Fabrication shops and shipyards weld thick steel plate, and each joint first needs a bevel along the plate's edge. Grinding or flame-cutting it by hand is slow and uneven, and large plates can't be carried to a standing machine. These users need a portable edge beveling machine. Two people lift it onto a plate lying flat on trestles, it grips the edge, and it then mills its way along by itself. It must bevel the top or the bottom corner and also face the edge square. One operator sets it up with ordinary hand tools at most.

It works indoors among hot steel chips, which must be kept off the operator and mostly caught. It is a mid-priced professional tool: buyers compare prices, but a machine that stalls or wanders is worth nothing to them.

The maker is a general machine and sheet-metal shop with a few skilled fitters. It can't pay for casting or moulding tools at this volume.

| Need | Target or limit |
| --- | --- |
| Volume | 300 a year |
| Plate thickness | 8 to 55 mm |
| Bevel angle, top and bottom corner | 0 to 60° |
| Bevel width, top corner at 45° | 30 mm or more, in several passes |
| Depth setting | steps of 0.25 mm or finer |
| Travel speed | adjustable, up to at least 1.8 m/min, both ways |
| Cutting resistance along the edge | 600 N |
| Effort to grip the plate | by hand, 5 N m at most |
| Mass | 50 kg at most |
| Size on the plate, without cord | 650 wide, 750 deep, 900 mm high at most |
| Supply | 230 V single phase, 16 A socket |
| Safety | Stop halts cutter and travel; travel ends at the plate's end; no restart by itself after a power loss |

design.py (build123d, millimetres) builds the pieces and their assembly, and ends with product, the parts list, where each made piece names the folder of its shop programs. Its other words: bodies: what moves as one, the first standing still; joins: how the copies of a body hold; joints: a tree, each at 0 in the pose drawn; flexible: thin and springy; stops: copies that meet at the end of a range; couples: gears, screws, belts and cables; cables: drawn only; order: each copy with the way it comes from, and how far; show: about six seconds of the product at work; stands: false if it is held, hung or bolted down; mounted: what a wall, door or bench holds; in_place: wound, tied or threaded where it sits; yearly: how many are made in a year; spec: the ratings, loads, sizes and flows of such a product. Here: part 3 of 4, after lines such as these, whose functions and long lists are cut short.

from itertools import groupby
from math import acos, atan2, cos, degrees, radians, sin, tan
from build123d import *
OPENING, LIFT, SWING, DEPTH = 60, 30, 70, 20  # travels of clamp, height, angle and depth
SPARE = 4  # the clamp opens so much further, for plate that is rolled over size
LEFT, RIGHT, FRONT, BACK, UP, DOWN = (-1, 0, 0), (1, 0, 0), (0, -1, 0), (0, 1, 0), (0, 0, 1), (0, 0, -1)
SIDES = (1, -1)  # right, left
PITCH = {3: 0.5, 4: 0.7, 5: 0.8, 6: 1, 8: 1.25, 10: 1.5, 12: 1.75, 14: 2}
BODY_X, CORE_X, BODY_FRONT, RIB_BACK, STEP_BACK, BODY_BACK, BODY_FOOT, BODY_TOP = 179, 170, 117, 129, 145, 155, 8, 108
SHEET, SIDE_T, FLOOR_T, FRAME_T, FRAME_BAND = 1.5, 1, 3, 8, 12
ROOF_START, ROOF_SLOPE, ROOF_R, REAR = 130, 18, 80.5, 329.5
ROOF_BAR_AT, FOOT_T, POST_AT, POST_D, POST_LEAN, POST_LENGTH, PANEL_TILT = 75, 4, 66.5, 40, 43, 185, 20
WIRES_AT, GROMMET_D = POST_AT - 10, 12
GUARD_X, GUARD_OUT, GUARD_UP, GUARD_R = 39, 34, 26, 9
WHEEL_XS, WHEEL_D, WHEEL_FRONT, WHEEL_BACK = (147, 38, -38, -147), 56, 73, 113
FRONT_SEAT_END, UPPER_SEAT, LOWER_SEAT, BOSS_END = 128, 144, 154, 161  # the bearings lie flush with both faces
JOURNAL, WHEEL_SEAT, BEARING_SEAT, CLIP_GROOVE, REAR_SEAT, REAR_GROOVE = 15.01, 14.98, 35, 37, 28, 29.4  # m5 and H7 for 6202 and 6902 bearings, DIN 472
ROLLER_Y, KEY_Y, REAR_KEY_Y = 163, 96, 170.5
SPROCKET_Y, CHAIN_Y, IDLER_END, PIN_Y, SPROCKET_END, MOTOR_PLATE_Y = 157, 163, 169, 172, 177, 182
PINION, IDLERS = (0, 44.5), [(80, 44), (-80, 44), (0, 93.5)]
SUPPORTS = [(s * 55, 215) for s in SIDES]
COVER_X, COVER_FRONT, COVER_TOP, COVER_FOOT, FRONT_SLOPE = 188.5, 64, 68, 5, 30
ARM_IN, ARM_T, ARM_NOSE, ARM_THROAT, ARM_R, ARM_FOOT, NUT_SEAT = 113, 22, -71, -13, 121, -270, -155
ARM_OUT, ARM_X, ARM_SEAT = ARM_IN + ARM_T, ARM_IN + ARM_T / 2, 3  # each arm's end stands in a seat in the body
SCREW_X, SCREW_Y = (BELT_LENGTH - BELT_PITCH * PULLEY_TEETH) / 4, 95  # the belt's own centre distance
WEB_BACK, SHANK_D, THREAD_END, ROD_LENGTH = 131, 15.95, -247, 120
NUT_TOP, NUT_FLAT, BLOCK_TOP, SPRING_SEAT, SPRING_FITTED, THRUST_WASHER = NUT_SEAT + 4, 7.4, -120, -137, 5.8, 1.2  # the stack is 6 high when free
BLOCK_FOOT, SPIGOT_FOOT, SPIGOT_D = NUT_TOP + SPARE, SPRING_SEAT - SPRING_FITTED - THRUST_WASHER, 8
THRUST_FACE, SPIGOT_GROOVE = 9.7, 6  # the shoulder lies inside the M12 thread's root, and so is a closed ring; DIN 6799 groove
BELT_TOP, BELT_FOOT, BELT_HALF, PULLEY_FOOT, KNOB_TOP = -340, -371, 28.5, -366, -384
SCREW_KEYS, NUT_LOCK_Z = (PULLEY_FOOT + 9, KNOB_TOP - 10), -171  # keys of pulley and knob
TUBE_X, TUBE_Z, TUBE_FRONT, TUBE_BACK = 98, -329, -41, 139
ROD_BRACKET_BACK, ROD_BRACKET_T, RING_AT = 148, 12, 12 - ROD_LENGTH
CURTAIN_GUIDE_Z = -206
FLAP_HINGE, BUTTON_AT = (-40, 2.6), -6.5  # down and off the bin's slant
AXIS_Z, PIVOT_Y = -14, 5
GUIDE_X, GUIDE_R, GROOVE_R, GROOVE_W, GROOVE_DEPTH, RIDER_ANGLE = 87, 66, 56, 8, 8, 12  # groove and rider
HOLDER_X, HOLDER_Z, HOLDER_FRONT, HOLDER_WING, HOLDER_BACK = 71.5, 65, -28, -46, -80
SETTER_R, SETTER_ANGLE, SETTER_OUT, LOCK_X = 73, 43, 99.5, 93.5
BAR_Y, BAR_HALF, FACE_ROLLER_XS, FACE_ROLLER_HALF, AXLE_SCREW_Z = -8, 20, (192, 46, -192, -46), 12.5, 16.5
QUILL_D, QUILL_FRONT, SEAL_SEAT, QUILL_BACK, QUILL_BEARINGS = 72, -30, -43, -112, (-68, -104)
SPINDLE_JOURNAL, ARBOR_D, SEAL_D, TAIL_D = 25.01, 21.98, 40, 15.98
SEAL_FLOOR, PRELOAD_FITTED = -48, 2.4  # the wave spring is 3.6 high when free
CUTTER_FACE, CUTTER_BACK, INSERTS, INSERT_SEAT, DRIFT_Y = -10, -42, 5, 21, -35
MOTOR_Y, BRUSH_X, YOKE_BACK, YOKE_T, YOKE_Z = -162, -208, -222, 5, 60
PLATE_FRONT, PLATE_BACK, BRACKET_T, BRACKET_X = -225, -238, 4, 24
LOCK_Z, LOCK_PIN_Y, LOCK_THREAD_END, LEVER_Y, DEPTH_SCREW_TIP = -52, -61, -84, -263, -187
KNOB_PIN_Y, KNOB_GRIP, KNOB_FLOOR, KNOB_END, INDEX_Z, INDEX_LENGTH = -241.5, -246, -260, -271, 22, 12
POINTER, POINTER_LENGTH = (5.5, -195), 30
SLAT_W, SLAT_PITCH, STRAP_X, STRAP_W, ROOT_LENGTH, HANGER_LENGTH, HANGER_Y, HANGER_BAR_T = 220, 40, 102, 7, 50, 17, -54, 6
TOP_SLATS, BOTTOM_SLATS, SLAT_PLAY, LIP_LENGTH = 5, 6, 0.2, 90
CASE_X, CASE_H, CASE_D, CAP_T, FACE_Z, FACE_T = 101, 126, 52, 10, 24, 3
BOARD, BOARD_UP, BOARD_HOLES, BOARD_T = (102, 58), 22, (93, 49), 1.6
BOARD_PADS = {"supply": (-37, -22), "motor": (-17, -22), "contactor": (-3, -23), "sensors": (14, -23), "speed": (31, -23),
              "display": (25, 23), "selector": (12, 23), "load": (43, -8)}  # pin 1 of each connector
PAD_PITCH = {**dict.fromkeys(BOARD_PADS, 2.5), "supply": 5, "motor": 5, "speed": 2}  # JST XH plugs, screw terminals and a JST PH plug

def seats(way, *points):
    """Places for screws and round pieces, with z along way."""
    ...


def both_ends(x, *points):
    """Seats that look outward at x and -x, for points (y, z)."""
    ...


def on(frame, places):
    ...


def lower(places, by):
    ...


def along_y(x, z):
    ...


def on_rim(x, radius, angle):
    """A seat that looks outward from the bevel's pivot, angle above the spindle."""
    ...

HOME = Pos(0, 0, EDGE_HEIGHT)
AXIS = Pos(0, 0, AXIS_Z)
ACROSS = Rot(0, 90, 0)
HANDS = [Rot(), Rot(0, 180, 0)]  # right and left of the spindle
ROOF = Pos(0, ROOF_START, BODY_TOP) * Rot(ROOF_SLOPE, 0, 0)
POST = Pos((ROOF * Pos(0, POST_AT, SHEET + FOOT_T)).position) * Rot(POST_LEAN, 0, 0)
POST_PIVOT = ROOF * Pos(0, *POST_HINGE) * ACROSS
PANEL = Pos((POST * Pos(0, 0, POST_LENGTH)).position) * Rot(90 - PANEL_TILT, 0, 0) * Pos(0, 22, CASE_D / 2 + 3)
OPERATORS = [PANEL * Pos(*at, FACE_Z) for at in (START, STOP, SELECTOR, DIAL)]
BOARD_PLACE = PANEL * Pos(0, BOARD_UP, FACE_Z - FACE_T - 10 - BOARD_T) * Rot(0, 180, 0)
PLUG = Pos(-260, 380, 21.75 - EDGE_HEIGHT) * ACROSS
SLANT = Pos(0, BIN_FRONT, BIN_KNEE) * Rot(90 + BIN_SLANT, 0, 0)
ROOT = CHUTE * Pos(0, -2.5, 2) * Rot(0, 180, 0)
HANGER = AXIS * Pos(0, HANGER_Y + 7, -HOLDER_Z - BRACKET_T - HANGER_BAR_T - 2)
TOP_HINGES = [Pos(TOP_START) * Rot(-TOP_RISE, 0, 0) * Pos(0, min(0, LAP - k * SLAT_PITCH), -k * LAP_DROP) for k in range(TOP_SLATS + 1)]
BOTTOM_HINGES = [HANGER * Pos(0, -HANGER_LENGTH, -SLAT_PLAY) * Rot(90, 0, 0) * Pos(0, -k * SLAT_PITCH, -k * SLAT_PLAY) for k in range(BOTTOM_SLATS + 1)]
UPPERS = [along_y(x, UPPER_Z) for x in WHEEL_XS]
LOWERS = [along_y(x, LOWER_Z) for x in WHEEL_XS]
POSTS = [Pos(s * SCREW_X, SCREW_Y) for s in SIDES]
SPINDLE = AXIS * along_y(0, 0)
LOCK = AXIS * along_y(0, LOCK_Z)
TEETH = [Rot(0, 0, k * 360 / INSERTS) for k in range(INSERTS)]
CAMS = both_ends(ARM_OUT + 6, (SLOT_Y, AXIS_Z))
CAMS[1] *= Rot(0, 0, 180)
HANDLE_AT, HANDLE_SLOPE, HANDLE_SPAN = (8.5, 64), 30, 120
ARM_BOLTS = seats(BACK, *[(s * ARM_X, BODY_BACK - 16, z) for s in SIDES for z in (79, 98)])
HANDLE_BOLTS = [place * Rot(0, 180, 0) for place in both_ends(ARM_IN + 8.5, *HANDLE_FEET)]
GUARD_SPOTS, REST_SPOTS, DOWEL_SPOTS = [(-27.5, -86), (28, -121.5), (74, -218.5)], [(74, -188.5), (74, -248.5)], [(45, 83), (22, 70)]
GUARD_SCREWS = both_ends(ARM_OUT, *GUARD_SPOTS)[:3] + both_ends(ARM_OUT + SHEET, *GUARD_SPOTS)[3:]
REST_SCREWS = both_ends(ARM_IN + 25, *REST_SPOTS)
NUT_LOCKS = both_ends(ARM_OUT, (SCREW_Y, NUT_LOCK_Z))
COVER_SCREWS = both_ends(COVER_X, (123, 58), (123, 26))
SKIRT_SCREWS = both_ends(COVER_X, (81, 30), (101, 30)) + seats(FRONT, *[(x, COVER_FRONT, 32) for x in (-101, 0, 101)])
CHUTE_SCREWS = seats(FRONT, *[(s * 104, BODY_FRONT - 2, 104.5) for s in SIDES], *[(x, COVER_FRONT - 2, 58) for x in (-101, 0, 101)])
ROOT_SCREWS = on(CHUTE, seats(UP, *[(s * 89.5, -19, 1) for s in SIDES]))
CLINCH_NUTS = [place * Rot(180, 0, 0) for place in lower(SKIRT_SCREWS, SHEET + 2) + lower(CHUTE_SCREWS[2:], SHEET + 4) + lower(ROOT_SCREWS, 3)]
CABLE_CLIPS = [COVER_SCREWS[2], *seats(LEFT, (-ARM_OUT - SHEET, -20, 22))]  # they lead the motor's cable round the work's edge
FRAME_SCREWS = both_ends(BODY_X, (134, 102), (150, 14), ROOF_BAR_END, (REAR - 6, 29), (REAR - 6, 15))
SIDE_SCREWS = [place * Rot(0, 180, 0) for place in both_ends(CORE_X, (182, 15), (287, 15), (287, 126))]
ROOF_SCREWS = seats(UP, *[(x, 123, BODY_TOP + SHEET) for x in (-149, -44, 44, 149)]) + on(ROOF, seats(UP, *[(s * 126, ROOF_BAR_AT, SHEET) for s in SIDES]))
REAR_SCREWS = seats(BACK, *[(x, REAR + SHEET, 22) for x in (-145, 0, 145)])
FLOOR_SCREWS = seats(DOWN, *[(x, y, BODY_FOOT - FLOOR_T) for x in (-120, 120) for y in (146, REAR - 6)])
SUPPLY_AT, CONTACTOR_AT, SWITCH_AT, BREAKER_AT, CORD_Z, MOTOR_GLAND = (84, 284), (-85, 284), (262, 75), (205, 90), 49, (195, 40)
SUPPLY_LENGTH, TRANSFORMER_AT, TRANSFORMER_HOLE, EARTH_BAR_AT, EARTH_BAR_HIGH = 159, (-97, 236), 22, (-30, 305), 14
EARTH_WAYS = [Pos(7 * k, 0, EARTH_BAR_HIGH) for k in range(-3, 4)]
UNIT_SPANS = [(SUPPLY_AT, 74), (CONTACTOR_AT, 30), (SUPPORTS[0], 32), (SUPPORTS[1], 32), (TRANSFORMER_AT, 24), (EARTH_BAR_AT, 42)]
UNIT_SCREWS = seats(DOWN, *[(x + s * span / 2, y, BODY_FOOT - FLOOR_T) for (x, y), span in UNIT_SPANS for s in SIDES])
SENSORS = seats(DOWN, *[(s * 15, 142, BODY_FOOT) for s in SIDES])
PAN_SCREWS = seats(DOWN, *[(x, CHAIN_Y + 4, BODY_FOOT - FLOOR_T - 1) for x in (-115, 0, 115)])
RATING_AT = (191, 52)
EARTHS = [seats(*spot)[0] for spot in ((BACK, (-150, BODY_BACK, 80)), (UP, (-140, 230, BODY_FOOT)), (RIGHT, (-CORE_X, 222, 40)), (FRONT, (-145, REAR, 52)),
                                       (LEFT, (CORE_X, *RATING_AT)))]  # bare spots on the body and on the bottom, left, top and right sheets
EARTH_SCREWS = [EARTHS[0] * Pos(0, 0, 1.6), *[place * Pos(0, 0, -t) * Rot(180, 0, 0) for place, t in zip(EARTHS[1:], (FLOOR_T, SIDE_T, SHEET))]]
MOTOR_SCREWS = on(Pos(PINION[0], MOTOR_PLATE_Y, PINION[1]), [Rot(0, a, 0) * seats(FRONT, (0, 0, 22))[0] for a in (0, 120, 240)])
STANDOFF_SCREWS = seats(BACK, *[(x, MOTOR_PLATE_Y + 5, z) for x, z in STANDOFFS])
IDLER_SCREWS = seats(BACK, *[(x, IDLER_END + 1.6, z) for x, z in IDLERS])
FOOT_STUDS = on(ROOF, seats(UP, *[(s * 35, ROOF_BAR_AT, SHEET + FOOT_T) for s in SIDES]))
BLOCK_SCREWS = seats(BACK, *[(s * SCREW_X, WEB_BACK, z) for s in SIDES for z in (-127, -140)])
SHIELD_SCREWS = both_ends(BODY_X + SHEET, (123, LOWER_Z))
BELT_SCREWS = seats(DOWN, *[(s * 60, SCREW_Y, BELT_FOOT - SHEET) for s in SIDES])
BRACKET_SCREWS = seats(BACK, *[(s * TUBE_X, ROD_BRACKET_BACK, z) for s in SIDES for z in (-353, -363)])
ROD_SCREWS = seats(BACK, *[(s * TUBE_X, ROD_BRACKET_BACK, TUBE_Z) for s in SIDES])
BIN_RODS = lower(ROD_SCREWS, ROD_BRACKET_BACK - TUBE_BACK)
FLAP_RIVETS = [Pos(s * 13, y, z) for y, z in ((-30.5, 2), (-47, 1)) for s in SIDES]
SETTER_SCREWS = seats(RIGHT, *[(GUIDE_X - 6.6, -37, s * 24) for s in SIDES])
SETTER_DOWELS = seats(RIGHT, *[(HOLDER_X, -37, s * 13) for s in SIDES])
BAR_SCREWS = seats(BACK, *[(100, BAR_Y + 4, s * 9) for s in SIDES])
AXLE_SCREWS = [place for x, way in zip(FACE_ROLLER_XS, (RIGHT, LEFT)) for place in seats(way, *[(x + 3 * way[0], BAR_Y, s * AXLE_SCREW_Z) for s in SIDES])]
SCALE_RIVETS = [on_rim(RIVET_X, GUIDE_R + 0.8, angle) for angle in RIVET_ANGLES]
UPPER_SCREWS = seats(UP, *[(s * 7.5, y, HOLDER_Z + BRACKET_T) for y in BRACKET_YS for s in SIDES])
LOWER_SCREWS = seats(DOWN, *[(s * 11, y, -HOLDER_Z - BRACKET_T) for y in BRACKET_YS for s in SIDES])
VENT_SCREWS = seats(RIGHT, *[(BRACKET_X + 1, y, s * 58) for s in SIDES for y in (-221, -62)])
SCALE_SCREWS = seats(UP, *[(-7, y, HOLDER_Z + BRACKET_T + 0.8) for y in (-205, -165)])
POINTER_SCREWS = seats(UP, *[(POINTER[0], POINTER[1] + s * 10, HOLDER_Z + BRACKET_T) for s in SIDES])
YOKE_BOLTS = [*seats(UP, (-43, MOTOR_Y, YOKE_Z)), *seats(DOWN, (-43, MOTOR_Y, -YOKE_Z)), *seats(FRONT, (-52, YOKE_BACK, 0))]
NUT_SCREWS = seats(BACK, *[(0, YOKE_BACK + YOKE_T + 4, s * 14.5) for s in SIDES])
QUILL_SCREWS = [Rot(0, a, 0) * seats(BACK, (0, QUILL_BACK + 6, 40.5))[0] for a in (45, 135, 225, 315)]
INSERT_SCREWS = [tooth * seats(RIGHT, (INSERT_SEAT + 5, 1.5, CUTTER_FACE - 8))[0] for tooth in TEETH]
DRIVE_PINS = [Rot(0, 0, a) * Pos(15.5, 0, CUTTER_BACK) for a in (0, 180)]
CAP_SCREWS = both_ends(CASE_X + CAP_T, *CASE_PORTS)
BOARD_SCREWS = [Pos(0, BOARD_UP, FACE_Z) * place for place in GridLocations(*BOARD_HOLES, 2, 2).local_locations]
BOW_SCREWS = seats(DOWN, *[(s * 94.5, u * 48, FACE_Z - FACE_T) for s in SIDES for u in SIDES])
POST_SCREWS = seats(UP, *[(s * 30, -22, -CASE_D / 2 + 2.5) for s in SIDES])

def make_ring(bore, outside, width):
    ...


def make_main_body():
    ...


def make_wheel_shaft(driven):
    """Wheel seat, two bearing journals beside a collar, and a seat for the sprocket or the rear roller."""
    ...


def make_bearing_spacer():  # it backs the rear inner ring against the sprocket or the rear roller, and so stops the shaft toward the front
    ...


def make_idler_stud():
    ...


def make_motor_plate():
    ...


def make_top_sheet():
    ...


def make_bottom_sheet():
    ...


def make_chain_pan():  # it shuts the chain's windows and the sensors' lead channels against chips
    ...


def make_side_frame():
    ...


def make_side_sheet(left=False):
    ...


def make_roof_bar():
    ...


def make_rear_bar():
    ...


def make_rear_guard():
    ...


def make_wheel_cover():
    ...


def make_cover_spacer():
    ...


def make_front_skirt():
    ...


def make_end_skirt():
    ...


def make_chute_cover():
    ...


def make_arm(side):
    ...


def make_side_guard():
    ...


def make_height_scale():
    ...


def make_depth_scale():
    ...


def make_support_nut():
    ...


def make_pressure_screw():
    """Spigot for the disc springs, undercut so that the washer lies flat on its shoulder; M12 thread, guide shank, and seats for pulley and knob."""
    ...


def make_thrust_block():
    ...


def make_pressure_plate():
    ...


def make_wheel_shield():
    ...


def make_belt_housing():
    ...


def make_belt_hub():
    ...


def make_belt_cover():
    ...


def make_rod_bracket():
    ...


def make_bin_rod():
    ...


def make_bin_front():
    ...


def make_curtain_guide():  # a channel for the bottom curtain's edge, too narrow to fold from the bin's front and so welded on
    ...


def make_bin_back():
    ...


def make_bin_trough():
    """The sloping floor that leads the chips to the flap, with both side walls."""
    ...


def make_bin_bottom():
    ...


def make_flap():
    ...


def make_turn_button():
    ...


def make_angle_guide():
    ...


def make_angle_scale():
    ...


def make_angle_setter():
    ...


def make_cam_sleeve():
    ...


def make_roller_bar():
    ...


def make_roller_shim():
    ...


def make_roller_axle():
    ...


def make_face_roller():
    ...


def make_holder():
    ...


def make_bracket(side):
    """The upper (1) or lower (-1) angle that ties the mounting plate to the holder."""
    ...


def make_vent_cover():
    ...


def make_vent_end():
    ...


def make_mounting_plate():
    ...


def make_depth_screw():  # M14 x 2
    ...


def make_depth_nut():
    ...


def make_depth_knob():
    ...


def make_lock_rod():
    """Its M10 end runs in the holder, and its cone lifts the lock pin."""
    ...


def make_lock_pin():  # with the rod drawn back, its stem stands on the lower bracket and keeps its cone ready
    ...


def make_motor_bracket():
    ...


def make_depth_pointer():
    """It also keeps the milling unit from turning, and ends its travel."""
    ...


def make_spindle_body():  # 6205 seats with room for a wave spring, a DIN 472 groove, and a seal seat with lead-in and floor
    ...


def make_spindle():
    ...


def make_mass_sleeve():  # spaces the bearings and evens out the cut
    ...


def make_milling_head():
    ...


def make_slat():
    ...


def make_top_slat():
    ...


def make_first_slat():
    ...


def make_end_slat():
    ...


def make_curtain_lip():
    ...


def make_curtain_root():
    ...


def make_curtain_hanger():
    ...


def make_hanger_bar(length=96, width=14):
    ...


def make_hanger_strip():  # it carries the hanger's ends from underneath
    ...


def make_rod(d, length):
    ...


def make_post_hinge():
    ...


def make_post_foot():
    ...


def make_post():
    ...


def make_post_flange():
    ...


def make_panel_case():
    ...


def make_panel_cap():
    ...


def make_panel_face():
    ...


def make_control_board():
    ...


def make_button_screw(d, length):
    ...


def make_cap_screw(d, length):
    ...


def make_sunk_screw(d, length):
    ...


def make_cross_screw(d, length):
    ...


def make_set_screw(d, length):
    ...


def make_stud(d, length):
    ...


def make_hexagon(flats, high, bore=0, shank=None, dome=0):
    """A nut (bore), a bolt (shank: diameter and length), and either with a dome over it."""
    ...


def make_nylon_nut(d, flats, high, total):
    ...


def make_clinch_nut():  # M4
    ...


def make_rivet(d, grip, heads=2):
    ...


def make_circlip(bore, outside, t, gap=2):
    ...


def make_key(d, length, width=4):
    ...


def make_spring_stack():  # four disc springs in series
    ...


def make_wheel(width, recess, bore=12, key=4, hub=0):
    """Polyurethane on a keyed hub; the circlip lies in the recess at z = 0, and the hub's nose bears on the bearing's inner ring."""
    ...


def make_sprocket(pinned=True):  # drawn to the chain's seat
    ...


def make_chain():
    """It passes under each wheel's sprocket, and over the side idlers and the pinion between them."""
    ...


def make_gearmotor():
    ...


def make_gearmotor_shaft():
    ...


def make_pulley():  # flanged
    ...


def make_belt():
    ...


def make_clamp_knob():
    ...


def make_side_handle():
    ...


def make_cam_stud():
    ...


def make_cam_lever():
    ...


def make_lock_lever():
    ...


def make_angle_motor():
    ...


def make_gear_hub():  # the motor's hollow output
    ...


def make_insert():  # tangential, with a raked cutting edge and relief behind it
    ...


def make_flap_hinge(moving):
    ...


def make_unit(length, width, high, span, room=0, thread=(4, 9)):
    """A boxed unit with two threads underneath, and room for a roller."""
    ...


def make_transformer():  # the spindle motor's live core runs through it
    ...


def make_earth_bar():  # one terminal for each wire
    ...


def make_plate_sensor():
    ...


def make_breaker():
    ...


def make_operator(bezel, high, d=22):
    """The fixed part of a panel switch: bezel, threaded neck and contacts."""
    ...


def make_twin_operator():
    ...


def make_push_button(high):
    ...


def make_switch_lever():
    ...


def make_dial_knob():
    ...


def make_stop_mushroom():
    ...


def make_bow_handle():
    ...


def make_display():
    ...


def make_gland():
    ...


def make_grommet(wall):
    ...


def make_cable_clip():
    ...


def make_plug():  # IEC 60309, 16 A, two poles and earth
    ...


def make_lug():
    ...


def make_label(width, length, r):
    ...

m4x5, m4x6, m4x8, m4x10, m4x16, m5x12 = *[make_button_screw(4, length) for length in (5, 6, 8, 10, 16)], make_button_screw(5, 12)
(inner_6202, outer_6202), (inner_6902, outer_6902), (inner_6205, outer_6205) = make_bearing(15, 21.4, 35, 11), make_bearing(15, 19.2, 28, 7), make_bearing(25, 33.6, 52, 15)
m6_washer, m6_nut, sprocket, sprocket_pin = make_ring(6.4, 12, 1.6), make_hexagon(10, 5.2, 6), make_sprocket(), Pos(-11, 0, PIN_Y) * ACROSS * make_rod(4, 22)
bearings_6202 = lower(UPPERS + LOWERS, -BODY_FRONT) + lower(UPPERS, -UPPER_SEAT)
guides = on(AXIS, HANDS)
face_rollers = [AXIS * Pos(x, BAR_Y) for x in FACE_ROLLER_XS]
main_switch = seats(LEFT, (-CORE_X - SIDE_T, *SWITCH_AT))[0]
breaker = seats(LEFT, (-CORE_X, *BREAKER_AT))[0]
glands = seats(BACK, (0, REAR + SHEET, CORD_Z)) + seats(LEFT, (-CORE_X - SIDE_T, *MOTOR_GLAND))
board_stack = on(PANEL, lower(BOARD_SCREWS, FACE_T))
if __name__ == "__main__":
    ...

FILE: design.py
    def placed(piece, places):
        return [place * piece for place in places]

    assembly = Compound(children=[
        make_main_body(),  # Main body-1
        *placed(make_wheel_shaft(True), UPPERS),  # Drive shaft
        *placed(make_wheel_shaft(False), LOWERS),  # Lower shaft
        *placed(inner_6202, bearings_6202),  # Wheel bearing inner
        *placed(outer_6202, bearings_6202),  # Wheel bearing outer
        *placed(inner_6902, lower(LOWERS, -LOWER_SEAT)),  # Rear bearing inner
        *placed(outer_6902, lower(LOWERS, -LOWER_SEAT)),  # Rear bearing outer

        *placed(make_circlip(31, 37, 1.5, 6), lower(UPPERS, -FRONT_SEAT_END - 0.05) + lower(UPPERS, 1.55 - UPPER_SEAT)),  # Bore circlip
        *placed(make_circlip(24.5, REAR_GROOVE, 1.2, 5), lower(LOWERS, 1.25 - LOWER_SEAT)),  # Rear bore circlip
        *placed(make_bearing_spacer(), lower(UPPERS, -BODY_BACK) + lower(LOWERS, -BOSS_END)),  # Bearing spacer
        *placed(make_key(15, 25, 5), lower(UPPERS + LOWERS, -KEY_Y)),  # Wheel key
        *placed(make_wheel(WHEEL_BACK - WHEEL_FRONT, 6, 15, 5, BODY_FRONT - WHEEL_BACK), lower(UPPERS + LOWERS, -WHEEL_FRONT)),  # Wheel
        *placed(make_circlip(14.3, 19, 1), lower(UPPERS + LOWERS, -77.95)),  # Wheel circlip
        *placed(make_key(12, 10), lower(LOWERS, -REAR_KEY_Y)),  # Roller key
        *placed(make_wheel(20, 5), [place * Pos(0, 0, ROLLER_Y + 20) * Rot(180, 0, 0) for place in LOWERS]),  # Rear roller
        *placed(make_circlip(11.5, 15, 1), lower(LOWERS, -178.05) + lower(POSTS, 1.05 - PULLEY_FOOT)),  # Shaft circlip
        *placed(sprocket, UPPERS),  # Wheel sprocket
        *placed(sprocket_pin, UPPERS),  # Sprocket pin
        *placed(make_idler_stud(), [along_y(*at) for at in IDLERS]),  # Idler stud
        *placed(make_sprocket(pinned=False), [along_y(*at) for at in IDLERS]),  # Idler sprocket
        *placed(m6_washer, lower(IDLER_SCREWS, 1.6)),  # Idler washer
        *placed(make_cap_screw(6, 30), IDLER_SCREWS),  # Idler screw
        make_motor_plate(),  # Motor plate-1
        make_gearmotor(),  # Gearmotor-1
        along_y(*PINION) * make_gearmotor_shaft(),  # Gearmotor shaft-1
        along_y(*PINION) * sprocket,  # Drive sprocket-1
        along_y(*PINION) * sprocket_pin,  # Drive sprocket pin-1
        *placed(make_button_screw(6, 16), MOTOR_SCREWS),  # Gearmotor screw
        *placed(make_ring(6.6, 12, MOTOR_PLATE_Y - BODY_BACK), lower(STANDOFF_SCREWS, MOTOR_PLATE_Y + 5 - BODY_BACK)),  # Standoff
        *placed(make_cap_screw(6, 45), STANDOFF_SCREWS),  # Standoff screw
        make_chain(),  # Chain-1
        *placed(make_ring(4.3, 8, 0.8), EARTHS),  # Earth lock washer
        *placed(make_lug(), lower(EARTHS, -0.8)),  # Earth lug

        *placed(m4x10, EARTH_SCREWS),  # Earth screw
        EARTHS[4] * Pos(0, 0, -SIDE_T) * make_rod(4, 10),  # Earth stud-1
        *placed(make_hexagon(7, 3.2, 4), lower(EARTHS[1:], -1.6)),  # Earth nut
        make_wheel_cover(),  # Wheel cover-1

        make_front_skirt(),  # Front skirt-1
        *placed(make_end_skirt(), [Pos(), Pos(2 * (SHEET + 1 - COVER_X), 0)]),  # End skirt
        *placed(make_clinch_nut(), CLINCH_NUTS),  # Clinch nut
        *placed(m4x6, SKIRT_SCREWS),  # Skirt screw
        *placed(make_cover_spacer(), [Pos(), Pos(-2 * BODY_X - 8, 0)]),  # Cover spacer
        *placed(make_cable_clip(), CABLE_CLIPS),  # Cable clip
        CABLE_CLIPS[1] * Pos(0, 0, 1.6) * m4x10,  # Clip screw-1
        *placed(m4x16, COVER_SCREWS[:2] + lower(CABLE_CLIPS[:1], -1.6) + COVER_SCREWS[3:]),  # Cover screw
        make_chute_cover(),  # Chute cover-1
        *placed(m4x8, CHUTE_SCREWS),  # Chute screw
        make_arm(1),  # Right arm-1
        make_arm(-1),  # Left arm-1
        *placed(make_cap_screw(8, 40), ARM_BOLTS),  # Arm bolt
        make_side_guard(),  # Side guard-1
        *placed(m4x8, GUARD_SCREWS),  # Guard screw
        *placed(make_set_screw(12, 25), REST_SCREWS),  # Rest screw
        *placed(make_side_handle(), [seats((s, 0, 0), (x, *HANDLE_AT))[0] * Rot(0, 0, s * HANDLE_SLOPE) for s, x in ((1, ARM_OUT), (-1, -ARM_OUT - SHEET))]),  # Side handle
        *placed(make_cap_screw(8, 25), HANDLE_BOLTS),  # Handle bolt
        *placed(make_rod(5, 20), both_ends(ARM_IN - 11, *DOWEL_SPOTS)),  # Curtain dowel
        *placed(make_height_scale(), both_ends(ARM_OUT, (-47.5, AXIS_Z - LIFT / 2))),  # Height scale
        make_bottom_sheet(),  # Bottom sheet-1
        make_chain_pan(),  # Chain pan-1
        *placed(make_button_screw(3, 6), PAN_SCREWS),  # Pan screw
        make_rear_bar(),  # Rear bar-1
        *placed(m4x10, FLOOR_SCREWS),  # Floor screw
        Pos(*SUPPLY_AT, BODY_FOOT) * make_unit(SUPPLY_LENGTH, 30, 97, 74, thread=(3, 5)),  # Power supply-1
        Pos(*CONTACTOR_AT, BODY_FOOT) * make_unit(45, 60, 75, 30),  # Contactor-1
        Pos(*TRANSFORMER_AT, BODY_FOOT) * make_transformer(),  # Current transformer-1
        Pos(*EARTH_BAR_AT, BODY_FOOT) * make_earth_bar(),  # Earth bar-1
        *placed(make_unit(42, 26, 15, 32, 20), [Pos(*at, BODY_FOOT) for at in SUPPORTS]),  # Support roller block
        *placed(make_rod(20, 16), [along_y(x, 10) * Pos(0, 0, y - 8) for x, y in SUPPORTS]),  # Support roller
        *placed(make_button_screw(3, 6), UNIT_SCREWS[:2]),  # Supply screw
        *placed(m4x10, UNIT_SCREWS[2:]),  # Unit screw
        *placed(make_plate_sensor(), SENSORS),  # Plate sensor
        *placed(make_sunk_screw(3, 12), lower(SENSORS, -5)),  # Sensor screw
        *placed(make_side_frame(), [Pos(), Pos(-CORE_X - SIDE_T - BODY_X, 0)]),  # Side frame
        make_side_sheet(),  # Right sheet-1
        Pos(-2 * CORE_X - SIDE_T, 0) * make_side_sheet(True),  # Left sheet-1
        *placed(m4x8, SIDE_SCREWS),  # Side screw
        *placed(m4x16, FRAME_SCREWS),  # Frame screw
        main_switch * make_operator(60, 11, 40),  # Main switch-1
        main_switch * make_switch_lever(),  # Main switch lever-1
        main_switch * Pos(0, 0, -SIDE_T - 5) * make_ring(40, 48, 5),  # Main switch nut-1
        breaker * make_breaker(),  # Breaker-1
        breaker * Pos(0, 0, SIDE_T) * make_hexagon(15, 3, 12),  # Breaker nut-1
        *placed(make_gland(), glands),  # Gland
        *placed(make_hexagon(22, 5, 16), [glands[0] * Pos(0, 0, -SHEET - 5), glands[1] * Pos(0, 0, -SIDE_T - 5)]),  # Gland nut
        PLUG * make_plug(),  # Plug-1
        ROOF * make_roof_bar(),  # Roof bar-1
        make_top_sheet(),  # Top sheet-1
        ROOF * Pos(0, WIRES_AT) * make_grommet(SHEET),  # Roof grommet-1
        *placed(m4x8, ROOF_SCREWS + REAR_SCREWS),  # Roof screw
        Pos(0, REAR + SHEET, CORD_Z) * make_rear_guard(),  # Rear guard-1
        *placed(make_button_screw(5, 10), seats(FRONT, *[(s * GUARD_X, REAR, CORD_Z) for s in SIDES])),  # Rear guard screw
        ROOF * Pos(124, 37, SHEET) * make_label(96, 60, 5),  # Top plate-1
        seats(RIGHT, (CORE_X + SIDE_T, *RATING_AT))[0] * make_label(52, 50, 0.5),  # Rating plate-1
        ROOF * make_post_hinge(),  # Post hinge-1
        ROOF * make_post_foot(),  # Post foot-1
        POST_PIVOT * Pos(0, 0, -22) * make_ring(6.6, 12, 44),  # Post knuckle-1
        POST_PIVOT * Pos(0, 0, 25.8) * make_cap_screw(6, 60),  # Hinge screw-1
        POST_PIVOT * Pos(0, 0, -24.2) * Rot(180, 0, 0) * make_nylon_nut(6, 10, 5.2, 7),  # Hinge nut-1
        *placed(m6_washer, FOOT_STUDS + [POST_PIVOT * Pos(0, 0, 24.2)]),  # Post washer
        *placed(make_stud(6, 25), lower(FOOT_STUDS, -7.5)),  # Foot stud
        *placed(make_hexagon(10, 4.8, 6, dome=12), lower(FOOT_STUDS, -1.6)),  # Foot nut
        POST * make_post(),  # Post-1
        PANEL * make_post_flange(),  # Post flange-1
        PANEL * make_panel_case(),  # Panel case-1
        PANEL * Pos(0, -22, -CASE_D / 2) * make_grommet(2.5),  # Case grommet-1
        *placed(make_button_screw(6, 12), on(PANEL, POST_SCREWS)),  # Case screw
        *placed(m6_nut, on(PANEL, lower(POST_SCREWS, 10.7))),  # Case nut
        *placed(make_panel_cap(), [PANEL, PANEL * Rot(0, 0, 180)]),  # Panel cap
        *placed(make_cap_screw(3, 12), on(PANEL, lower(CAP_SCREWS, 4))),  # Cap screw
        PANEL * make_panel_face(),  # Panel face-1
        *placed(make_bow_handle(), [PANEL * Rot(0, 0, a) * Pos(BOW_SCREWS[0].position.X, 0, FACE_Z) for a in (0, 180)]),  # Bow handle
        *placed(m4x10, on(PANEL, BOW_SCREWS)),  # Bow screw
        *placed(make_cross_screw(3, 20), on(PANEL, BOARD_SCREWS)),  # Board screw
        *placed(make_ring(3.2, 6, 5), lower(board_stack, 5) + lower(board_stack, 10 + BOARD_T)),  # Board spacer
        PANEL * Pos(0, BOARD_UP, FACE_Z - FACE_T - 5 - BOARD_T) * make_display(),  # Display-1
        BOARD_PLACE * make_control_board(),  # Control board-1
        *placed(make_hexagon(5.5, 2.4, 3), lower(board_stack, 12.4 + 2 * BOARD_T)),  # Board nut
        OPERATORS[0] * make_twin_operator(),  # Start-stop switch-1
        OPERATORS[0] * Pos(0, 14) * make_push_button(12),  # Start button-1
        OPERATORS[0] * Pos(0, -14) * make_push_button(15),  # Stop button-1
        OPERATORS[1] * make_operator(29, 7),  # Emergency switch-1
        OPERATORS[1] * make_stop_mushroom(),  # Emergency button-1
        OPERATORS[2] * make_operator(30, 11),  # Selector-1
        OPERATORS[2] * make_switch_lever(),  # Selector lever-1
        OPERATORS[3] * make_operator(30, 11),  # Potentiometer-1
        OPERATORS[3] * make_dial_knob(),  # Potentiometer knob-1
        *placed(make_ring(22, 28, 5), lower(OPERATORS, FACE_T + 5)),  # Operator nut
        *placed(make_support_nut(), [POSTS[0], POSTS[1] * Rot(0, 0, 180)]),  # Support nut
        *placed(make_set_screw(5, 12), lower(NUT_LOCKS, ARM_OUT - SCREW_X - NUT_FLAT - 12)),  # Nut set screw
        *placed(make_hexagon(8, 4.7, 5), NUT_LOCKS),  # Lock nut
        *placed(make_pressure_screw(), POSTS),  # Pressure screw
        *placed(make_ring(SPIGOT_D, 14, THRUST_WASHER), lower(POSTS, -SPIGOT_FOOT)),  # Thrust washer
        *placed(make_spring_stack(), lower(POSTS, SPRING_FITTED - SPRING_SEAT)),  # Disc springs
        *placed(make_thrust_block(), POSTS),  # Thrust block
        *placed(make_circlip(SPIGOT_GROOVE, 12, 0.7, 5.3), lower(POSTS, -BLOCK_TOP - 0.05)),  # Spigot clip
        make_pressure_plate(),  # Pressure plate-1
        *placed(make_cap_screw(6, 20), BLOCK_SCREWS),  # Block screw
        make_wheel_shield(),  # Wheel shield-1
        *placed(m4x8, SHIELD_SCREWS),  # Shield screw
        make_belt_housing(),  # Belt housing-1
        *placed(make_belt_hub(), POSTS),  # Belt hub
        *placed(make_key(12, 14), [place * Pos(0, 0, z) for z in SCREW_KEYS for place in POSTS]),  # Screw key
        *placed(make_pulley(), POSTS),  # Pulley
        make_belt(),  # Belt-1
        make_belt_cover(),  # Belt cover-1
        *placed(m4x8, BELT_SCREWS),  # Belt cover screw
        *placed(make_clamp_knob(), POSTS),  # Clamp knob
        *placed(make_set_screw(4, 6), [place * seats(LEFT, (-12, 0, SCREW_KEYS[1]))[0] for place in POSTS]),  # Knob set screw
        *placed(make_rod_bracket(), [Pos(), Pos(-2 * TUBE_X, 0)]),  # Rod bracket
        *placed(make_button_screw(4, 30), BRACKET_SCREWS),  # Rod bracket screw
        *placed(make_bin_rod(), BIN_RODS),  # Bin rod
        *placed(Torus(5.5, 0.75), lower(BIN_RODS, -RING_AT)),  # Bin ring
        *placed(make_button_screw(6, 20), ROD_SCREWS),  # Rod screw
        make_bin_front(),  # Bin front-1
        *placed(make_curtain_guide(), on(Pos(0, 0, CURTAIN_GUIDE_Z), HANDS)),  # Curtain guide
        make_bin_back(),  # Bin back-1
        make_bin_trough(),  # Bin trough-1
        make_bin_bottom(),  # Bin bottom-1
        *placed(make_ring(12, 16, TUBE_BACK - TUBE_FRONT), lower(BIN_RODS, TUBE_BACK - TUBE_FRONT)),  # Bin tube
        SLANT * make_flap(),  # Flap-1
        SLANT * make_flap_hinge(False),  # Flap hinge-1
        SLANT * make_flap_hinge(True),  # Flap hinge leaf-1
        *placed(make_rivet(3, 2), on(SLANT, FLAP_RIVETS)),  # Flap rivet
        SLANT * Pos(0, BUTTON_AT) * make_ring(5.3, 10, 1),  # Button washer-1
        SLANT * Pos(0, BUTTON_AT, 1) * make_turn_button(),  # Turn button-1
        SLANT * Pos(0, BUTTON_AT, 3) * make_ring(5.3, 10, 0.5),  # Button spring-1
        SLANT * Pos(0, BUTTON_AT, 3.75) * m5x12,  # Button screw-1
        SLANT * Pos(0, BUTTON_AT, -1) * Rot(180, 0, 0) * make_nylon_nut(5, 8, 4.7, 6.2),  # Button nut-1
        *placed(make_angle_guide(), guides),  # Angle guide
        AXIS * make_angle_scale(),  # Angle scale-1
        *placed(make_rivet(2, 6, 1), on(AXIS, SCALE_RIVETS)),  # Scale rivet
        *placed(make_cam_sleeve(), CAMS),  # Cam sleeve
        *placed(make_cam_stud(), CAMS),  # Cam stud
        *placed(make_cam_lever(), CAMS),  # Cam lever
        *placed(make_roller_shim(), guides),  # Roller shim
        *placed(make_roller_bar(), guides),  # Roller bar
        *placed(make_sunk_screw(6, 20), [guide * place for guide in guides for place in BAR_SCREWS]),  # Bar screw
        *placed(make_roller_axle(), face_rollers),  # Roller axle
        *placed(make_face_roller(), face_rollers),  # Face roller
        *placed(make_ring(8, 10, 2 * FACE_ROLLER_HALF), lower(face_rollers, FACE_ROLLER_HALF)),  # Roller bush
        *placed(make_cap_screw(4, 12), [guide * place for guide in guides for place in AXLE_SCREWS]),  # Axle screw
        *placed(make_angle_setter(), guides),  # Angle setter
        *placed(make_cap_screw(6, 20), [guide * place for guide in guides for place in SETTER_SCREWS]),  # Setter screw
        *placed(make_rod(4, 16), [guide * place for guide in guides for place in lower(SETTER_DOWELS, 8)]),  # Setter dowel
        *placed(make_hexagon(10, 4, shank=(6, 12)), [guide * on_rim(LOCK_X, GUIDE_R + 12, 0) for guide in guides]),  # Angle lock screw
        AXIS * make_holder(),  # Holder-1

        AXIS * make_bracket(1),  # Upper bracket-1
        AXIS * make_bracket(-1),  # Lower bracket-1
        *placed(m5x12, on(AXIS, UPPER_SCREWS + LOWER_SCREWS[:4])),  # Bracket screw
        AXIS * make_mounting_plate(),  # Mounting plate-1
        AXIS * make_vent_cover(),  # Vent cover-1
        AXIS * make_vent_end(),  # Vent end-1
        *placed(m4x5, on(AXIS, VENT_SCREWS)),  # Vent screw

        AXIS * Pos(-8, POINTER[1] + DEPTH / 2, HOLDER_Z + BRACKET_T) * make_depth_scale(),  # Depth scale-1
        *placed(m4x5, on(AXIS, SCALE_SCREWS)),  # Scale screw
        SPINDLE * make_depth_screw(),  # Depth screw-1
        SPINDLE * make_depth_knob(),  # Depth knob-1
        SPINDLE * Pos(-14, 0, KNOB_PIN_Y) * ACROSS * make_rod(3, 28),  # Knob pin-1
        LOCK * make_lock_rod(),  # Lock rod-1
        LOCK * make_lock_lever(),  # Lock lever-1
        LOCK * Pos(-7, 0, LEVER_Y - 6) * ACROSS * make_rod(3, 14),  # Lever pin-1
        AXIS * Pos(0, LOCK_PIN_Y) * make_lock_pin(),  # Lock pin-1
        AXIS * make_angle_motor(),  # Angle motor-1
        SPINDLE * make_gear_hub(),  # Motor gear-1
        AXIS * make_motor_bracket(),  # Motor bracket-1
        *placed(make_ring(15, 28, 2.5), on(AXIS, YOKE_BOLTS)),  # Motor washer
        *placed(make_hexagon(21, 10, shank=(14, 25), dome=26.6), on(AXIS, lower(YOKE_BOLTS, -2.5))),  # Motor bolt
        SPINDLE * make_depth_nut(),  # Depth nut-1
        *placed(make_cap_screw(4, 8), on(AXIS, NUT_SCREWS)),  # Depth nut screw
        AXIS * make_depth_pointer(),  # Depth pointer-1
        *placed(make_cap_screw(4, 14), on(AXIS, POINTER_SCREWS)),  # Pointer screw
        SPINDLE * make_spindle_body(),  # Spindle body-1
        *placed(make_cap_screw(5, 20), on(AXIS, QUILL_SCREWS)),  # Spindle body screw
        SPINDLE * make_spindle(),  # Spindle-1
        *placed(inner_6205, [SPINDLE * Pos(0, 0, y) for y in QUILL_BEARINGS]),  # Spindle bearing inner
        *placed(outer_6205, [SPINDLE * Pos(0, 0, y) for y in QUILL_BEARINGS]),  # Spindle bearing outer
        SPINDLE * make_mass_sleeve(),  # Mass sleeve-1
        SPINDLE * Pos(0, 0, QUILL_BEARINGS[1] - 1.25) * make_circlip(23.9, 30, 1.2),  # Spindle circlip-1
        SPINDLE * Pos(0, 0, QUILL_BEARINGS[1] - 2.05) * make_circlip(46, 55, 2, 8),  # Spindle body circlip-1
        SPINDLE * Pos(0, 0, SEAL_FLOOR) * make_ring(SEAL_D, 47, 4),  # Shaft seal-1
        SPINDLE * Pos(0, 0, QUILL_BEARINGS[0] + 15) * make_ring(42, 51.5, PRELOAD_FITTED),  # Preload spring-1
        SPINDLE * Pos(0, 0, -123) * make_key(16, 16, 5),  # Spindle key-1
        *placed(make_rod(4, 10), on(SPINDLE, lower(DRIVE_PINS, 6))),  # Drive pin
        SPINDLE * make_milling_head(),  # Milling head-1
        SPINDLE * Pos(0, 0, CUTTER_FACE - 13.5) * make_cap_screw(12, 30),  # Head screw-1
        *placed(make_insert(), on(SPINDLE, TEETH)),  # Insert
        *placed(make_sunk_screw(4, 12), on(SPINDLE, INSERT_SCREWS)),  # Insert screw
        ROOT * make_curtain_root(),  # Curtain root-1
        *placed(m4x6, ROOT_SCREWS),  # Root screw
        TOP_HINGES[0] * make_first_slat(),  # First slat-1
        *placed(make_top_slat(), TOP_HINGES[1:-1]),  # Top slat
        *placed(make_slat(), BOTTOM_HINGES[:-1]),  # Slat
        TOP_HINGES[-1] * make_curtain_lip(),  # Curtain lip-1
        AXIS * make_hanger_bar(),  # Hanger bar-1
        HANGER * make_curtain_hanger(),  # Curtain hanger-1
        AXIS * Pos(0, 0, -HANGER_BAR_T - 1) * make_hanger_strip(),  # Hanger strip-1
        *placed(make_button_screw(5, 25), on(AXIS, lower(LOWER_SCREWS[4:], -2 * HANGER_BAR_T - 1))),  # Hanger screw
        BOTTOM_HINGES[-1] * make_end_slat(),  # End slat-1
        *placed(make_rod(2, SLAT_W), [hinge * Pos(-SLAT_W / 2, 0) * ACROSS for hinge in TOP_HINGES + BOTTOM_HINGES]),  # Slat pin
    ])
    assembly.move(HOME)


# ---- The product: materials, joints, order of assembly


def copies(name, last=1, first=1):
    return [f"{name}-{k}" for k in range(first, last + 1)]


def one(*names):
    return [f"{name}-1" for name in names]


def nth(k, *names):
    return [f"{name}-{k}" for name in names]


def world(place):
    return list((HOME * (place if isinstance(place, Location) else Pos(*place))).position)


def way(place):
    return list(Plane(place).z_dir)


def put(toward, travel, *names):
    return {"put": [name for item in names for name in ([item] if isinstance(item, str) else item)], "from": list(toward), "travel": travel}


def fit(name, places, travel=30, first=1):
    """Steps that drive copies in along their seats' axes."""
    runs = groupby(enumerate(places, first), lambda item: [round(v, 4) for v in way(item[1])])
    return [put(toward, travel, [f"{name}-{k}" for k, _ in run]) for toward, run in runs]


def aside(name, first, *later):
    return {"group": name, "steps": [{"put": first}, *later]}


def group(name, toward, travel, first, *later):
    """Steps that build a group aside, and then bring it in."""
    return [aside(name, first, *later), put(toward, travel, "@" + name)]


def joint(kind, name, base, place, **more):
    """A joint along place's z that moves the body of the same name."""
    return {"name": name, "type": kind, "on": base, "moves": name, "at": world(place), "axis": way(place), **more}


def threads(d, depth, places, start=0, male=False, **pitch):
    return [{"male": male, "d": d, "pitch": PITCH.get(d), "from": list(a.position), "to": list(b.position), **pitch} for a, b in zip(lower(places, start), lower(places, depth))]


def made(material, finish, *names):
    return {name: {"folder": name.lower().replace(" ", "_"), "material": material, "finish": finish, **({"threads": MATING[name]} if name in MATING else {})} for name in names}


def bought(what, *names, **more):
    return {name: {"bought": what, "finish": PLATED, **more} for name in names}


def wire(d, finish, *points):
    """A cable through points (body, place, heading)."""
    return {"d": d, "finish": finish, "through": [[body, world(place), list(heading)] for body, place, heading in points]}


def in_housing(d, colour, *points):
    """A wire through points (place, heading) of the frame."""
    return wire(d, f"{colour} plastic", *[("frame", *point) for point in points])


def to_panel(k, colour, end, *start):
    """One of ten wires from the housing, through both grommets and up the post."""
    lane = Rot(0, 0, 36 * k) * Pos(2.7, 0)
    return wire(1.5, f"{colour} plastic", *[("frame", *point) for point in start], *[("frame", ROOF * Pos(0, WIRES_AT, z) * lane, way(ROOF)) for z in (-12, 4)],
                *[("post", POST * Pos(0, 0, z) * lane, way(POST)) for z in (35, POST_LENGTH - 25)], *[("post", PANEL * Pos(0, -22, z) * lane, OUT) for z in (-30, -20)], ("post", end, OUT))


def in_panel(colour, start, end, d=2):
    """A wire between two terminals behind the panel's face."""
    a, b = [(PANEL.inverse() * place).position for place in (start, end)]
    middle = PANEL * Pos((a.X + b.X) / 2, (a.Y + b.Y) / 2, -11)
    return wire(d, f"{colour} plastic", ("post", start, IN), ("post", middle, (end.position - start.position).normalized()), ("post", end, OUT))


def wheel_row(shafts, first, rear_bearings):
    """Each shaft slides in from the front with its front bearing; the rear one is then pressed on from behind, by its inner ring, and gets its spacer."""
    last = first + 3
    return [*[step for k, shaft in enumerate(copies(shafts, 4), first) for step in group(f"shaft {k}", FRONT, 80, [shaft], put(FRONT, 70, nth(k, "Wheel bearing inner", "Wheel bearing outer")))],
            *[put(BACK, 50, rings) for rings in rear_bearings], put(BACK, 30, copies("Bearing spacer", last, first)),
            put(RIGHT, 10, copies("Wheel key", last, first)), put(FRONT, 50, copies("Wheel", last, first)), put(FRONT, 15, copies("Wheel circlip", last, first))]


def clinched(sheet, toward, first, last):
    """A sheet that gets its nuts before it is brought in."""
    return group(sheet, toward, 70, [sheet], *fit("Clinch nut", CLINCH_NUTS[first - 1:last], 10, first))


def curtain_steps(leaves, first_pin, toward):
    return [step for k, leaf in enumerate(leaves, first_pin) for step in (put(toward, 20, leaf), put(RIGHT, SLAT_W + 5, f"Slat pin-{k}"))]


PAINT, ANODISED, PLATED, BLACK, PLASTIC = "light grey paint", "aluminium", "zinc steel", "blackened steel", "light grey plastic"
FOUR, TWO = range(1, 5), (1, 2)
KNOB_RANGE = [travel / PITCH[12] * 360 for travel in (-SPARE, OPENING)]
TOP_LEAVES = ["First slat-1", *copies("Top slat", TOP_SLATS - 1), "Curtain lip-1"]
BOTTOM_LEAVES = [*copies("Slat", BOTTOM_SLATS), "End slat-1"]
TOP_FOLD, BOTTOM_FOLD = (-70, 0, 0, 6, 25, 15), (-80, 0, 0, -15, -10, -20, -20)  # how the curtains lie back for the steepest bevels
FOLDED = {**{f"top slat {k}": a for k, a in enumerate(TOP_FOLD, 1)}, **{f"bottom slat {k}": a for k, a in enumerate(BOTTOM_FOLD, 1)}}
OUT, IN, UNDER_ROOF = way(PANEL), way(PANEL * Rot(180, 0, 0)), way(ROOF * Rot(180, 0, 0))
CORD_END = (0, REAR - 7, CORD_Z)
SWITCH_POLES = [(33 - CORE_X, SWITCH_AT[0] - 10 * u, SWITCH_AT[1] + 10 * v) for u in SIDES for v in SIDES]  # live in and out, neutral in and out
BREAKER_POLES = [(40 - CORE_X, BREAKER_AT[0] + 8 * s, BREAKER_AT[1]) for s in SIDES]
CONTACTOR_POLES = [(CONTACTOR_AT[0] - 10 * s, CONTACTOR_AT[1] + y, BODY_FOOT + 75) for y in (21, -22, -4) for s in SIDES]  # live, neutral, holding contact (2), coil (2)
SUPPLY_POLES = [(SUPPLY_AT[0] - SUPPLY_LENGTH / 2, SUPPLY_AT[1], z) for z in (55, 45, 35, 75, 65)]  # live, neutral, earth, plus, minus
START_POLES = [OPERATORS[0] * Pos(0, y, -34) for y in (-6, 0, 6)]  # into stop, between stop and start, out of start
LUG_ENDS = [place * Pos(14, 0, 3.2) for place in EARTHS]
EARTH_POLES = on(Pos(*EARTH_BAR_AT, BODY_FOOT), EARTH_WAYS)
MOTOR_CORD_END, SPINDLE_POLES = (22 - CORE_X, *MOTOR_GLAND), [(CONTACTOR_AT[0] - 10 * s, CONTACTOR_AT[1] - 30, BODY_FOOT + 50) for s in SIDES]  # live, neutral
PINS = {name: [BOARD_PLACE * Pos(x + k * PAD_PITCH[name], y, BOARD_T) for k in range(4)] for name, (x, y) in BOARD_PADS.items()}
NECK = threads(22, 14, [Pos()], male=True, pitch=1.5)
MATING = {  # threads between made pieces
    "Pressure screw": threads(12, -THREAD_END, [Pos()], -SPIGOT_FOOT, male=True), "Support nut": threads(12, 186, [Pos()], -NUT_TOP),
    "Depth screw": threads(14, -YOKE_BACK - 4, [Pos()], -DEPTH_SCREW_TIP, male=True), "Depth nut": threads(14, -YOKE_BACK, [Pos()], -YOKE_BACK - 15),
    "Lock rod": threads(10, -LOCK_THREAD_END, [Pos()], 6 - LOCK_PIN_Y, male=True), "Holder": threads(10, 18, seats(FRONT, (0, HOLDER_BACK, LOCK_Z))),
}
UNIT_THREADS = {span: threads(*size, seats(DOWN, *[(s * span / 2, 0, 0) for s in SIDES])) for (_, span), size in zip(UNIT_SPANS, [(3, 5)] + 5 * [(4, 9)])}

product = {
    "name": "Auto feed plate edge bevelling machine",
    "yearly": 300,
    "pieces": {
        **made("aluminium 6061-T6", ANODISED, "Main body", "Right arm", "Left arm", "Pressure plate", "Belt housing", "Holder", "Mounting plate", "Spindle body", "Depth knob",
               "Side frame", "Roof bar", "Rear bar", "Cover spacer", "Standoff", "Rod bracket", "Panel cap"),
        **made("aluminium 6063-T6", ANODISED, "Panel case"),
        **made("aluminium 5052-H32", ANODISED, "Panel face", "Angle scale", "Height scale", "Depth scale"),
        **made("steel DC01", PAINT, "Top sheet", "Right sheet", "Left sheet", "Wheel cover", "Front skirt", "End skirt", "Chute cover", "Side guard", "Wheel shield",
               "Belt cover", "Bin front", "Curtain guide", "Bin back", "Bin trough", "Bin bottom", "Flap", "Vent cover", "Vent end", "Post hinge"),
        **made("galvanised steel DX51D", PLATED, "Bottom sheet"),
        **made("mild steel S235", PAINT, "Post", "Post foot", "Post flange", "Post knuckle", "Bin tube", "Rear guard"),
        **made("mild steel S235", PLATED, "Motor plate", "Upper bracket", "Lower bracket", "Motor bracket", "Hanger bar", "Hanger strip", "Turn button"),
        **made("stainless steel 304", "stainless steel", "Curtain root", "First slat", "Slat", "Curtain lip", "Curtain hanger", "End slat", "Slat pin"),
        **made("steel C45", BLACK, "Drive shaft", "Lower shaft", "Idler stud", "Mass sleeve", "Thrust block"),
        **made("steel C45", "nickel", "Angle guide", "Angle setter", "Roller bar", "Roller axle", "Depth screw", "Lock rod", "Cam sleeve", "Depth pointer", "Bin rod"),
        **made("alloy steel 42CrMo4", "nickel", "Pressure screw"),
        **made("alloy steel 42CrMo4", BLACK, "Spindle", "Milling head"),
        **made("bearing steel 100Cr6", "steel", "Face roller"),
        **made("phosphor bronze", "bronze", "Support nut", "Belt hub", "Depth nut", "Lock pin"),
        # The board ramps and limits the feed's current, opens its feed relay at the selector's off, at the plate's end, at an overload of the spindle and at Stop, and closes it only when a direction is chosen anew
        **made("FR4", "green plastic", "Control board"),
        **made("stainless steel 304", "stainless steel", "Top slat", "Roller shim"),
        **made("galvanised steel DX51D", PLATED, "Chain pan"),
        **made("steel C45", BLACK, "Bearing spacer"),
        **bought("ISO7380 M3x6", "Supply screw", "Pan screw"),
        **bought("ISO7380 M4x5", "Scale screw", "Vent screw"),
        **bought("ISO7380 M4x6", "Skirt screw", "Root screw"),
        **bought("ISO7380 M4x8", "Chute screw", "Guard screw", "Side screw", "Roof screw", "Shield screw", "Belt cover screw"),
        **bought("ISO7380 M4x10", "Bow screw", "Earth screw", "Floor screw", "Unit screw", "Clip screw"),
        **bought("ISO7380 M4x16", "Cover screw", "Frame screw"),
        **bought("ISO7380 M4x30", "Rod bracket screw"),
        **bought("ISO7380 M5x10", "Rear guard screw"),
        **bought("ISO7380 M5x12", "Bracket screw", "Button screw"),
        **bought("ISO7380 M5x25", "Hanger screw"),
        **bought("ISO7380 M6x12", "Case screw"),
        **bought("ISO7380 M6x16", "Gearmotor screw"),
        **bought("ISO7380 M6x20", "Rod screw"),
        **bought("ISO4762 M3x12", "Cap screw"),
        **bought("ISO4762 M4x8", "Depth nut screw"),
        **bought("ISO4762 M4x12", "Axle screw"),
        **bought("ISO4762 M4x14", "Pointer screw"),
        **bought("ISO4762 M5x20", "Spindle body screw"),
        **bought("ISO4762 M6x20", "Block screw", "Setter screw"),
        **bought("ISO4762 M6x30", "Idler screw"),
        **bought("ISO4762 M6x45", "Standoff screw"),
        **bought("ISO4762 M6x60", "Hinge screw"),
        **bought("ISO4762 M8x25", "Handle bolt"),
        **bought("ISO4762 M8x40", "Arm bolt"),
        **bought("ISO4762 M12x30", "Head screw"),
        **bought("ISO10642 M3x12", "Sensor screw"),
        **bought("cross-recessed countersunk screw M3 x 20", "Board screw", material="steel", threads=threads(3, 20, [Pos()], 2, male=True)),
        **bought("ISO2338 4x16", "Setter dowel"),
        **bought("ISO10642 M4x12", "Insert screw"),
        **bought("ISO10642 M6x20", "Bar screw"),
        **bought("ISO4017 M6x12", "Angle lock screw"),
        **bought("ISO4026 M4x6", "Knob set screw"),
        **bought("ISO4026 M5x12", "Nut set screw"),
        **bought("ROD M6x25", "Foot stud"),
        **bought("ISO4026 M12x25", "Rest screw"),
        **bought("ISO4032 M3", "Board nut"),
        **bought("ISO4032 M4", "Earth nut"),
        **bought("serrated lock washer DIN 6798 A 4.3", "Earth lock washer", material="spring steel"),
        **bought("crimped ring terminal M4, 1.5 mm2", "Earth lug", material="copper"),
        **bought("ISO4032 M5", "Lock nut"),
        **bought("ISO4032 M6", "Case nut"),
        **bought("ISO7040 M5", "Button nut"),
        **bought("ISO7040 M6", "Hinge nut"),
        **bought("CLINCH M4", "Clinch nut"),
        **bought("STUD M4x10", "Earth stud"),
        **bought("DIN137 M5", "Button spring"),
        **bought("ORING 9.5x1.5", "Bin ring", material="rubber NBR", finish="black rubber"),
        **bought("DIN1587 M6", "Foot nut"),
        **bought("ISO7089 M5", "Button washer"),
        **bought("ISO7089 M6", "Idler washer", "Post washer"),
        **bought("ISO7089 M14", "Motor washer"),
        **bought("RIVET 3x2", "Flap rivet"),
        **bought("DIN6799 6", "Spigot clip", flexible=True),
        **bought("BEARING 6202", "Wheel bearing inner", "Wheel bearing outer"),
        **bought("BEARING 6902", "Rear bearing inner", "Rear bearing outer"),
        **bought("BEARING 6205", "Spindle bearing inner", "Spindle bearing outer"),
        **bought("GLAND M16", "Gland"),
        **{name: {"bought": what, "material": "spring steel", "finish": BLACK, "flexible": True} for name, what in (
            ("Shaft circlip", "circlip DIN 471 12"), ("Wheel circlip", "circlip DIN 471 15"), ("Spindle circlip", "circlip DIN 471 25"), ("Bore circlip", "circlip DIN 472 35"),
            ("Rear bore circlip", "circlip DIN 472 28"), ("Spindle body circlip", "circlip DIN 472 52"))},
        **bought("4 disc springs DIN 2093 18 x 8.2 x 1 in series, 6 mm free", "Disc springs", material="spring steel", finish=BLACK),
        **bought("hardened support washer DIN 988 S 8 x 14 x 1.2", "Thrust washer", material="spring steel", finish=BLACK),
        **bought("bearing preload wave spring 51.5 x 42, 3.6 mm free, 140 N at 2.4 mm", "Preload spring", material="spring steel", finish=BLACK),

        **{name: {"bought": what, "material": "steel", "finish": "steel"} for name, what in (
            ("Wheel key", "key DIN 6885 A 5 x 5 x 25"), ("Roller key", "key DIN 6885 A 4 x 4 x 10"), ("Screw key", "key DIN 6885 A 4 x 4 x 14"), ("Spindle key", "key DIN 6885 A 5 x 5 x 16"),
            ("Sprocket pin", "spring pin ISO 8752 4 x 22"), ("Drive sprocket pin", "spring pin ISO 8752 4 x 22"), ("Knob pin", "spring pin ISO 8752 3 x 28"), ("Lever pin", "spring pin ISO 8752 3 x 14"),
            ("Wheel sprocket", "sprocket 06B, 11 teeth"), ("Drive sprocket", "sprocket 06B, 11 teeth"), ("Idler sprocket", "idler sprocket 06B, 11 teeth, bronze bushed"), ("Chain", "roller chain 06B, 92 links"),
            ("Drive pin", "half-length grooved pin ISO 8745 4 x 10"), ("Curtain dowel", "half-length grooved pin ISO 8745 5 x 20"),
            ("Scale rivet", "grooved drive rivet ISO 8746 2 x 6"), ("Flap hinge", "butt hinge 40 x 25"), ("Flap hinge leaf", "butt hinge 40 x 25"))},
        **bought("aluminium drive wheel with polyurethane tread 56 x 40, keyed bore 15", "Wheel", material="aluminium", finish=PLASTIC, grams=190),
        **bought("aluminium roller with polyurethane tread 56 x 20, keyed bore 12", "Rear roller", material="aluminium", finish=PLASTIC, grams=95),
        **bought("nylon roller with polyurethane tread 20 x 16 in its block", "Support roller block", material="aluminium", finish=ANODISED, threads=UNIT_THREADS[32]),

        **bought("nylon roller with polyurethane tread 20 x 16 in its block", "Support roller", material="PA6", finish=PLASTIC),
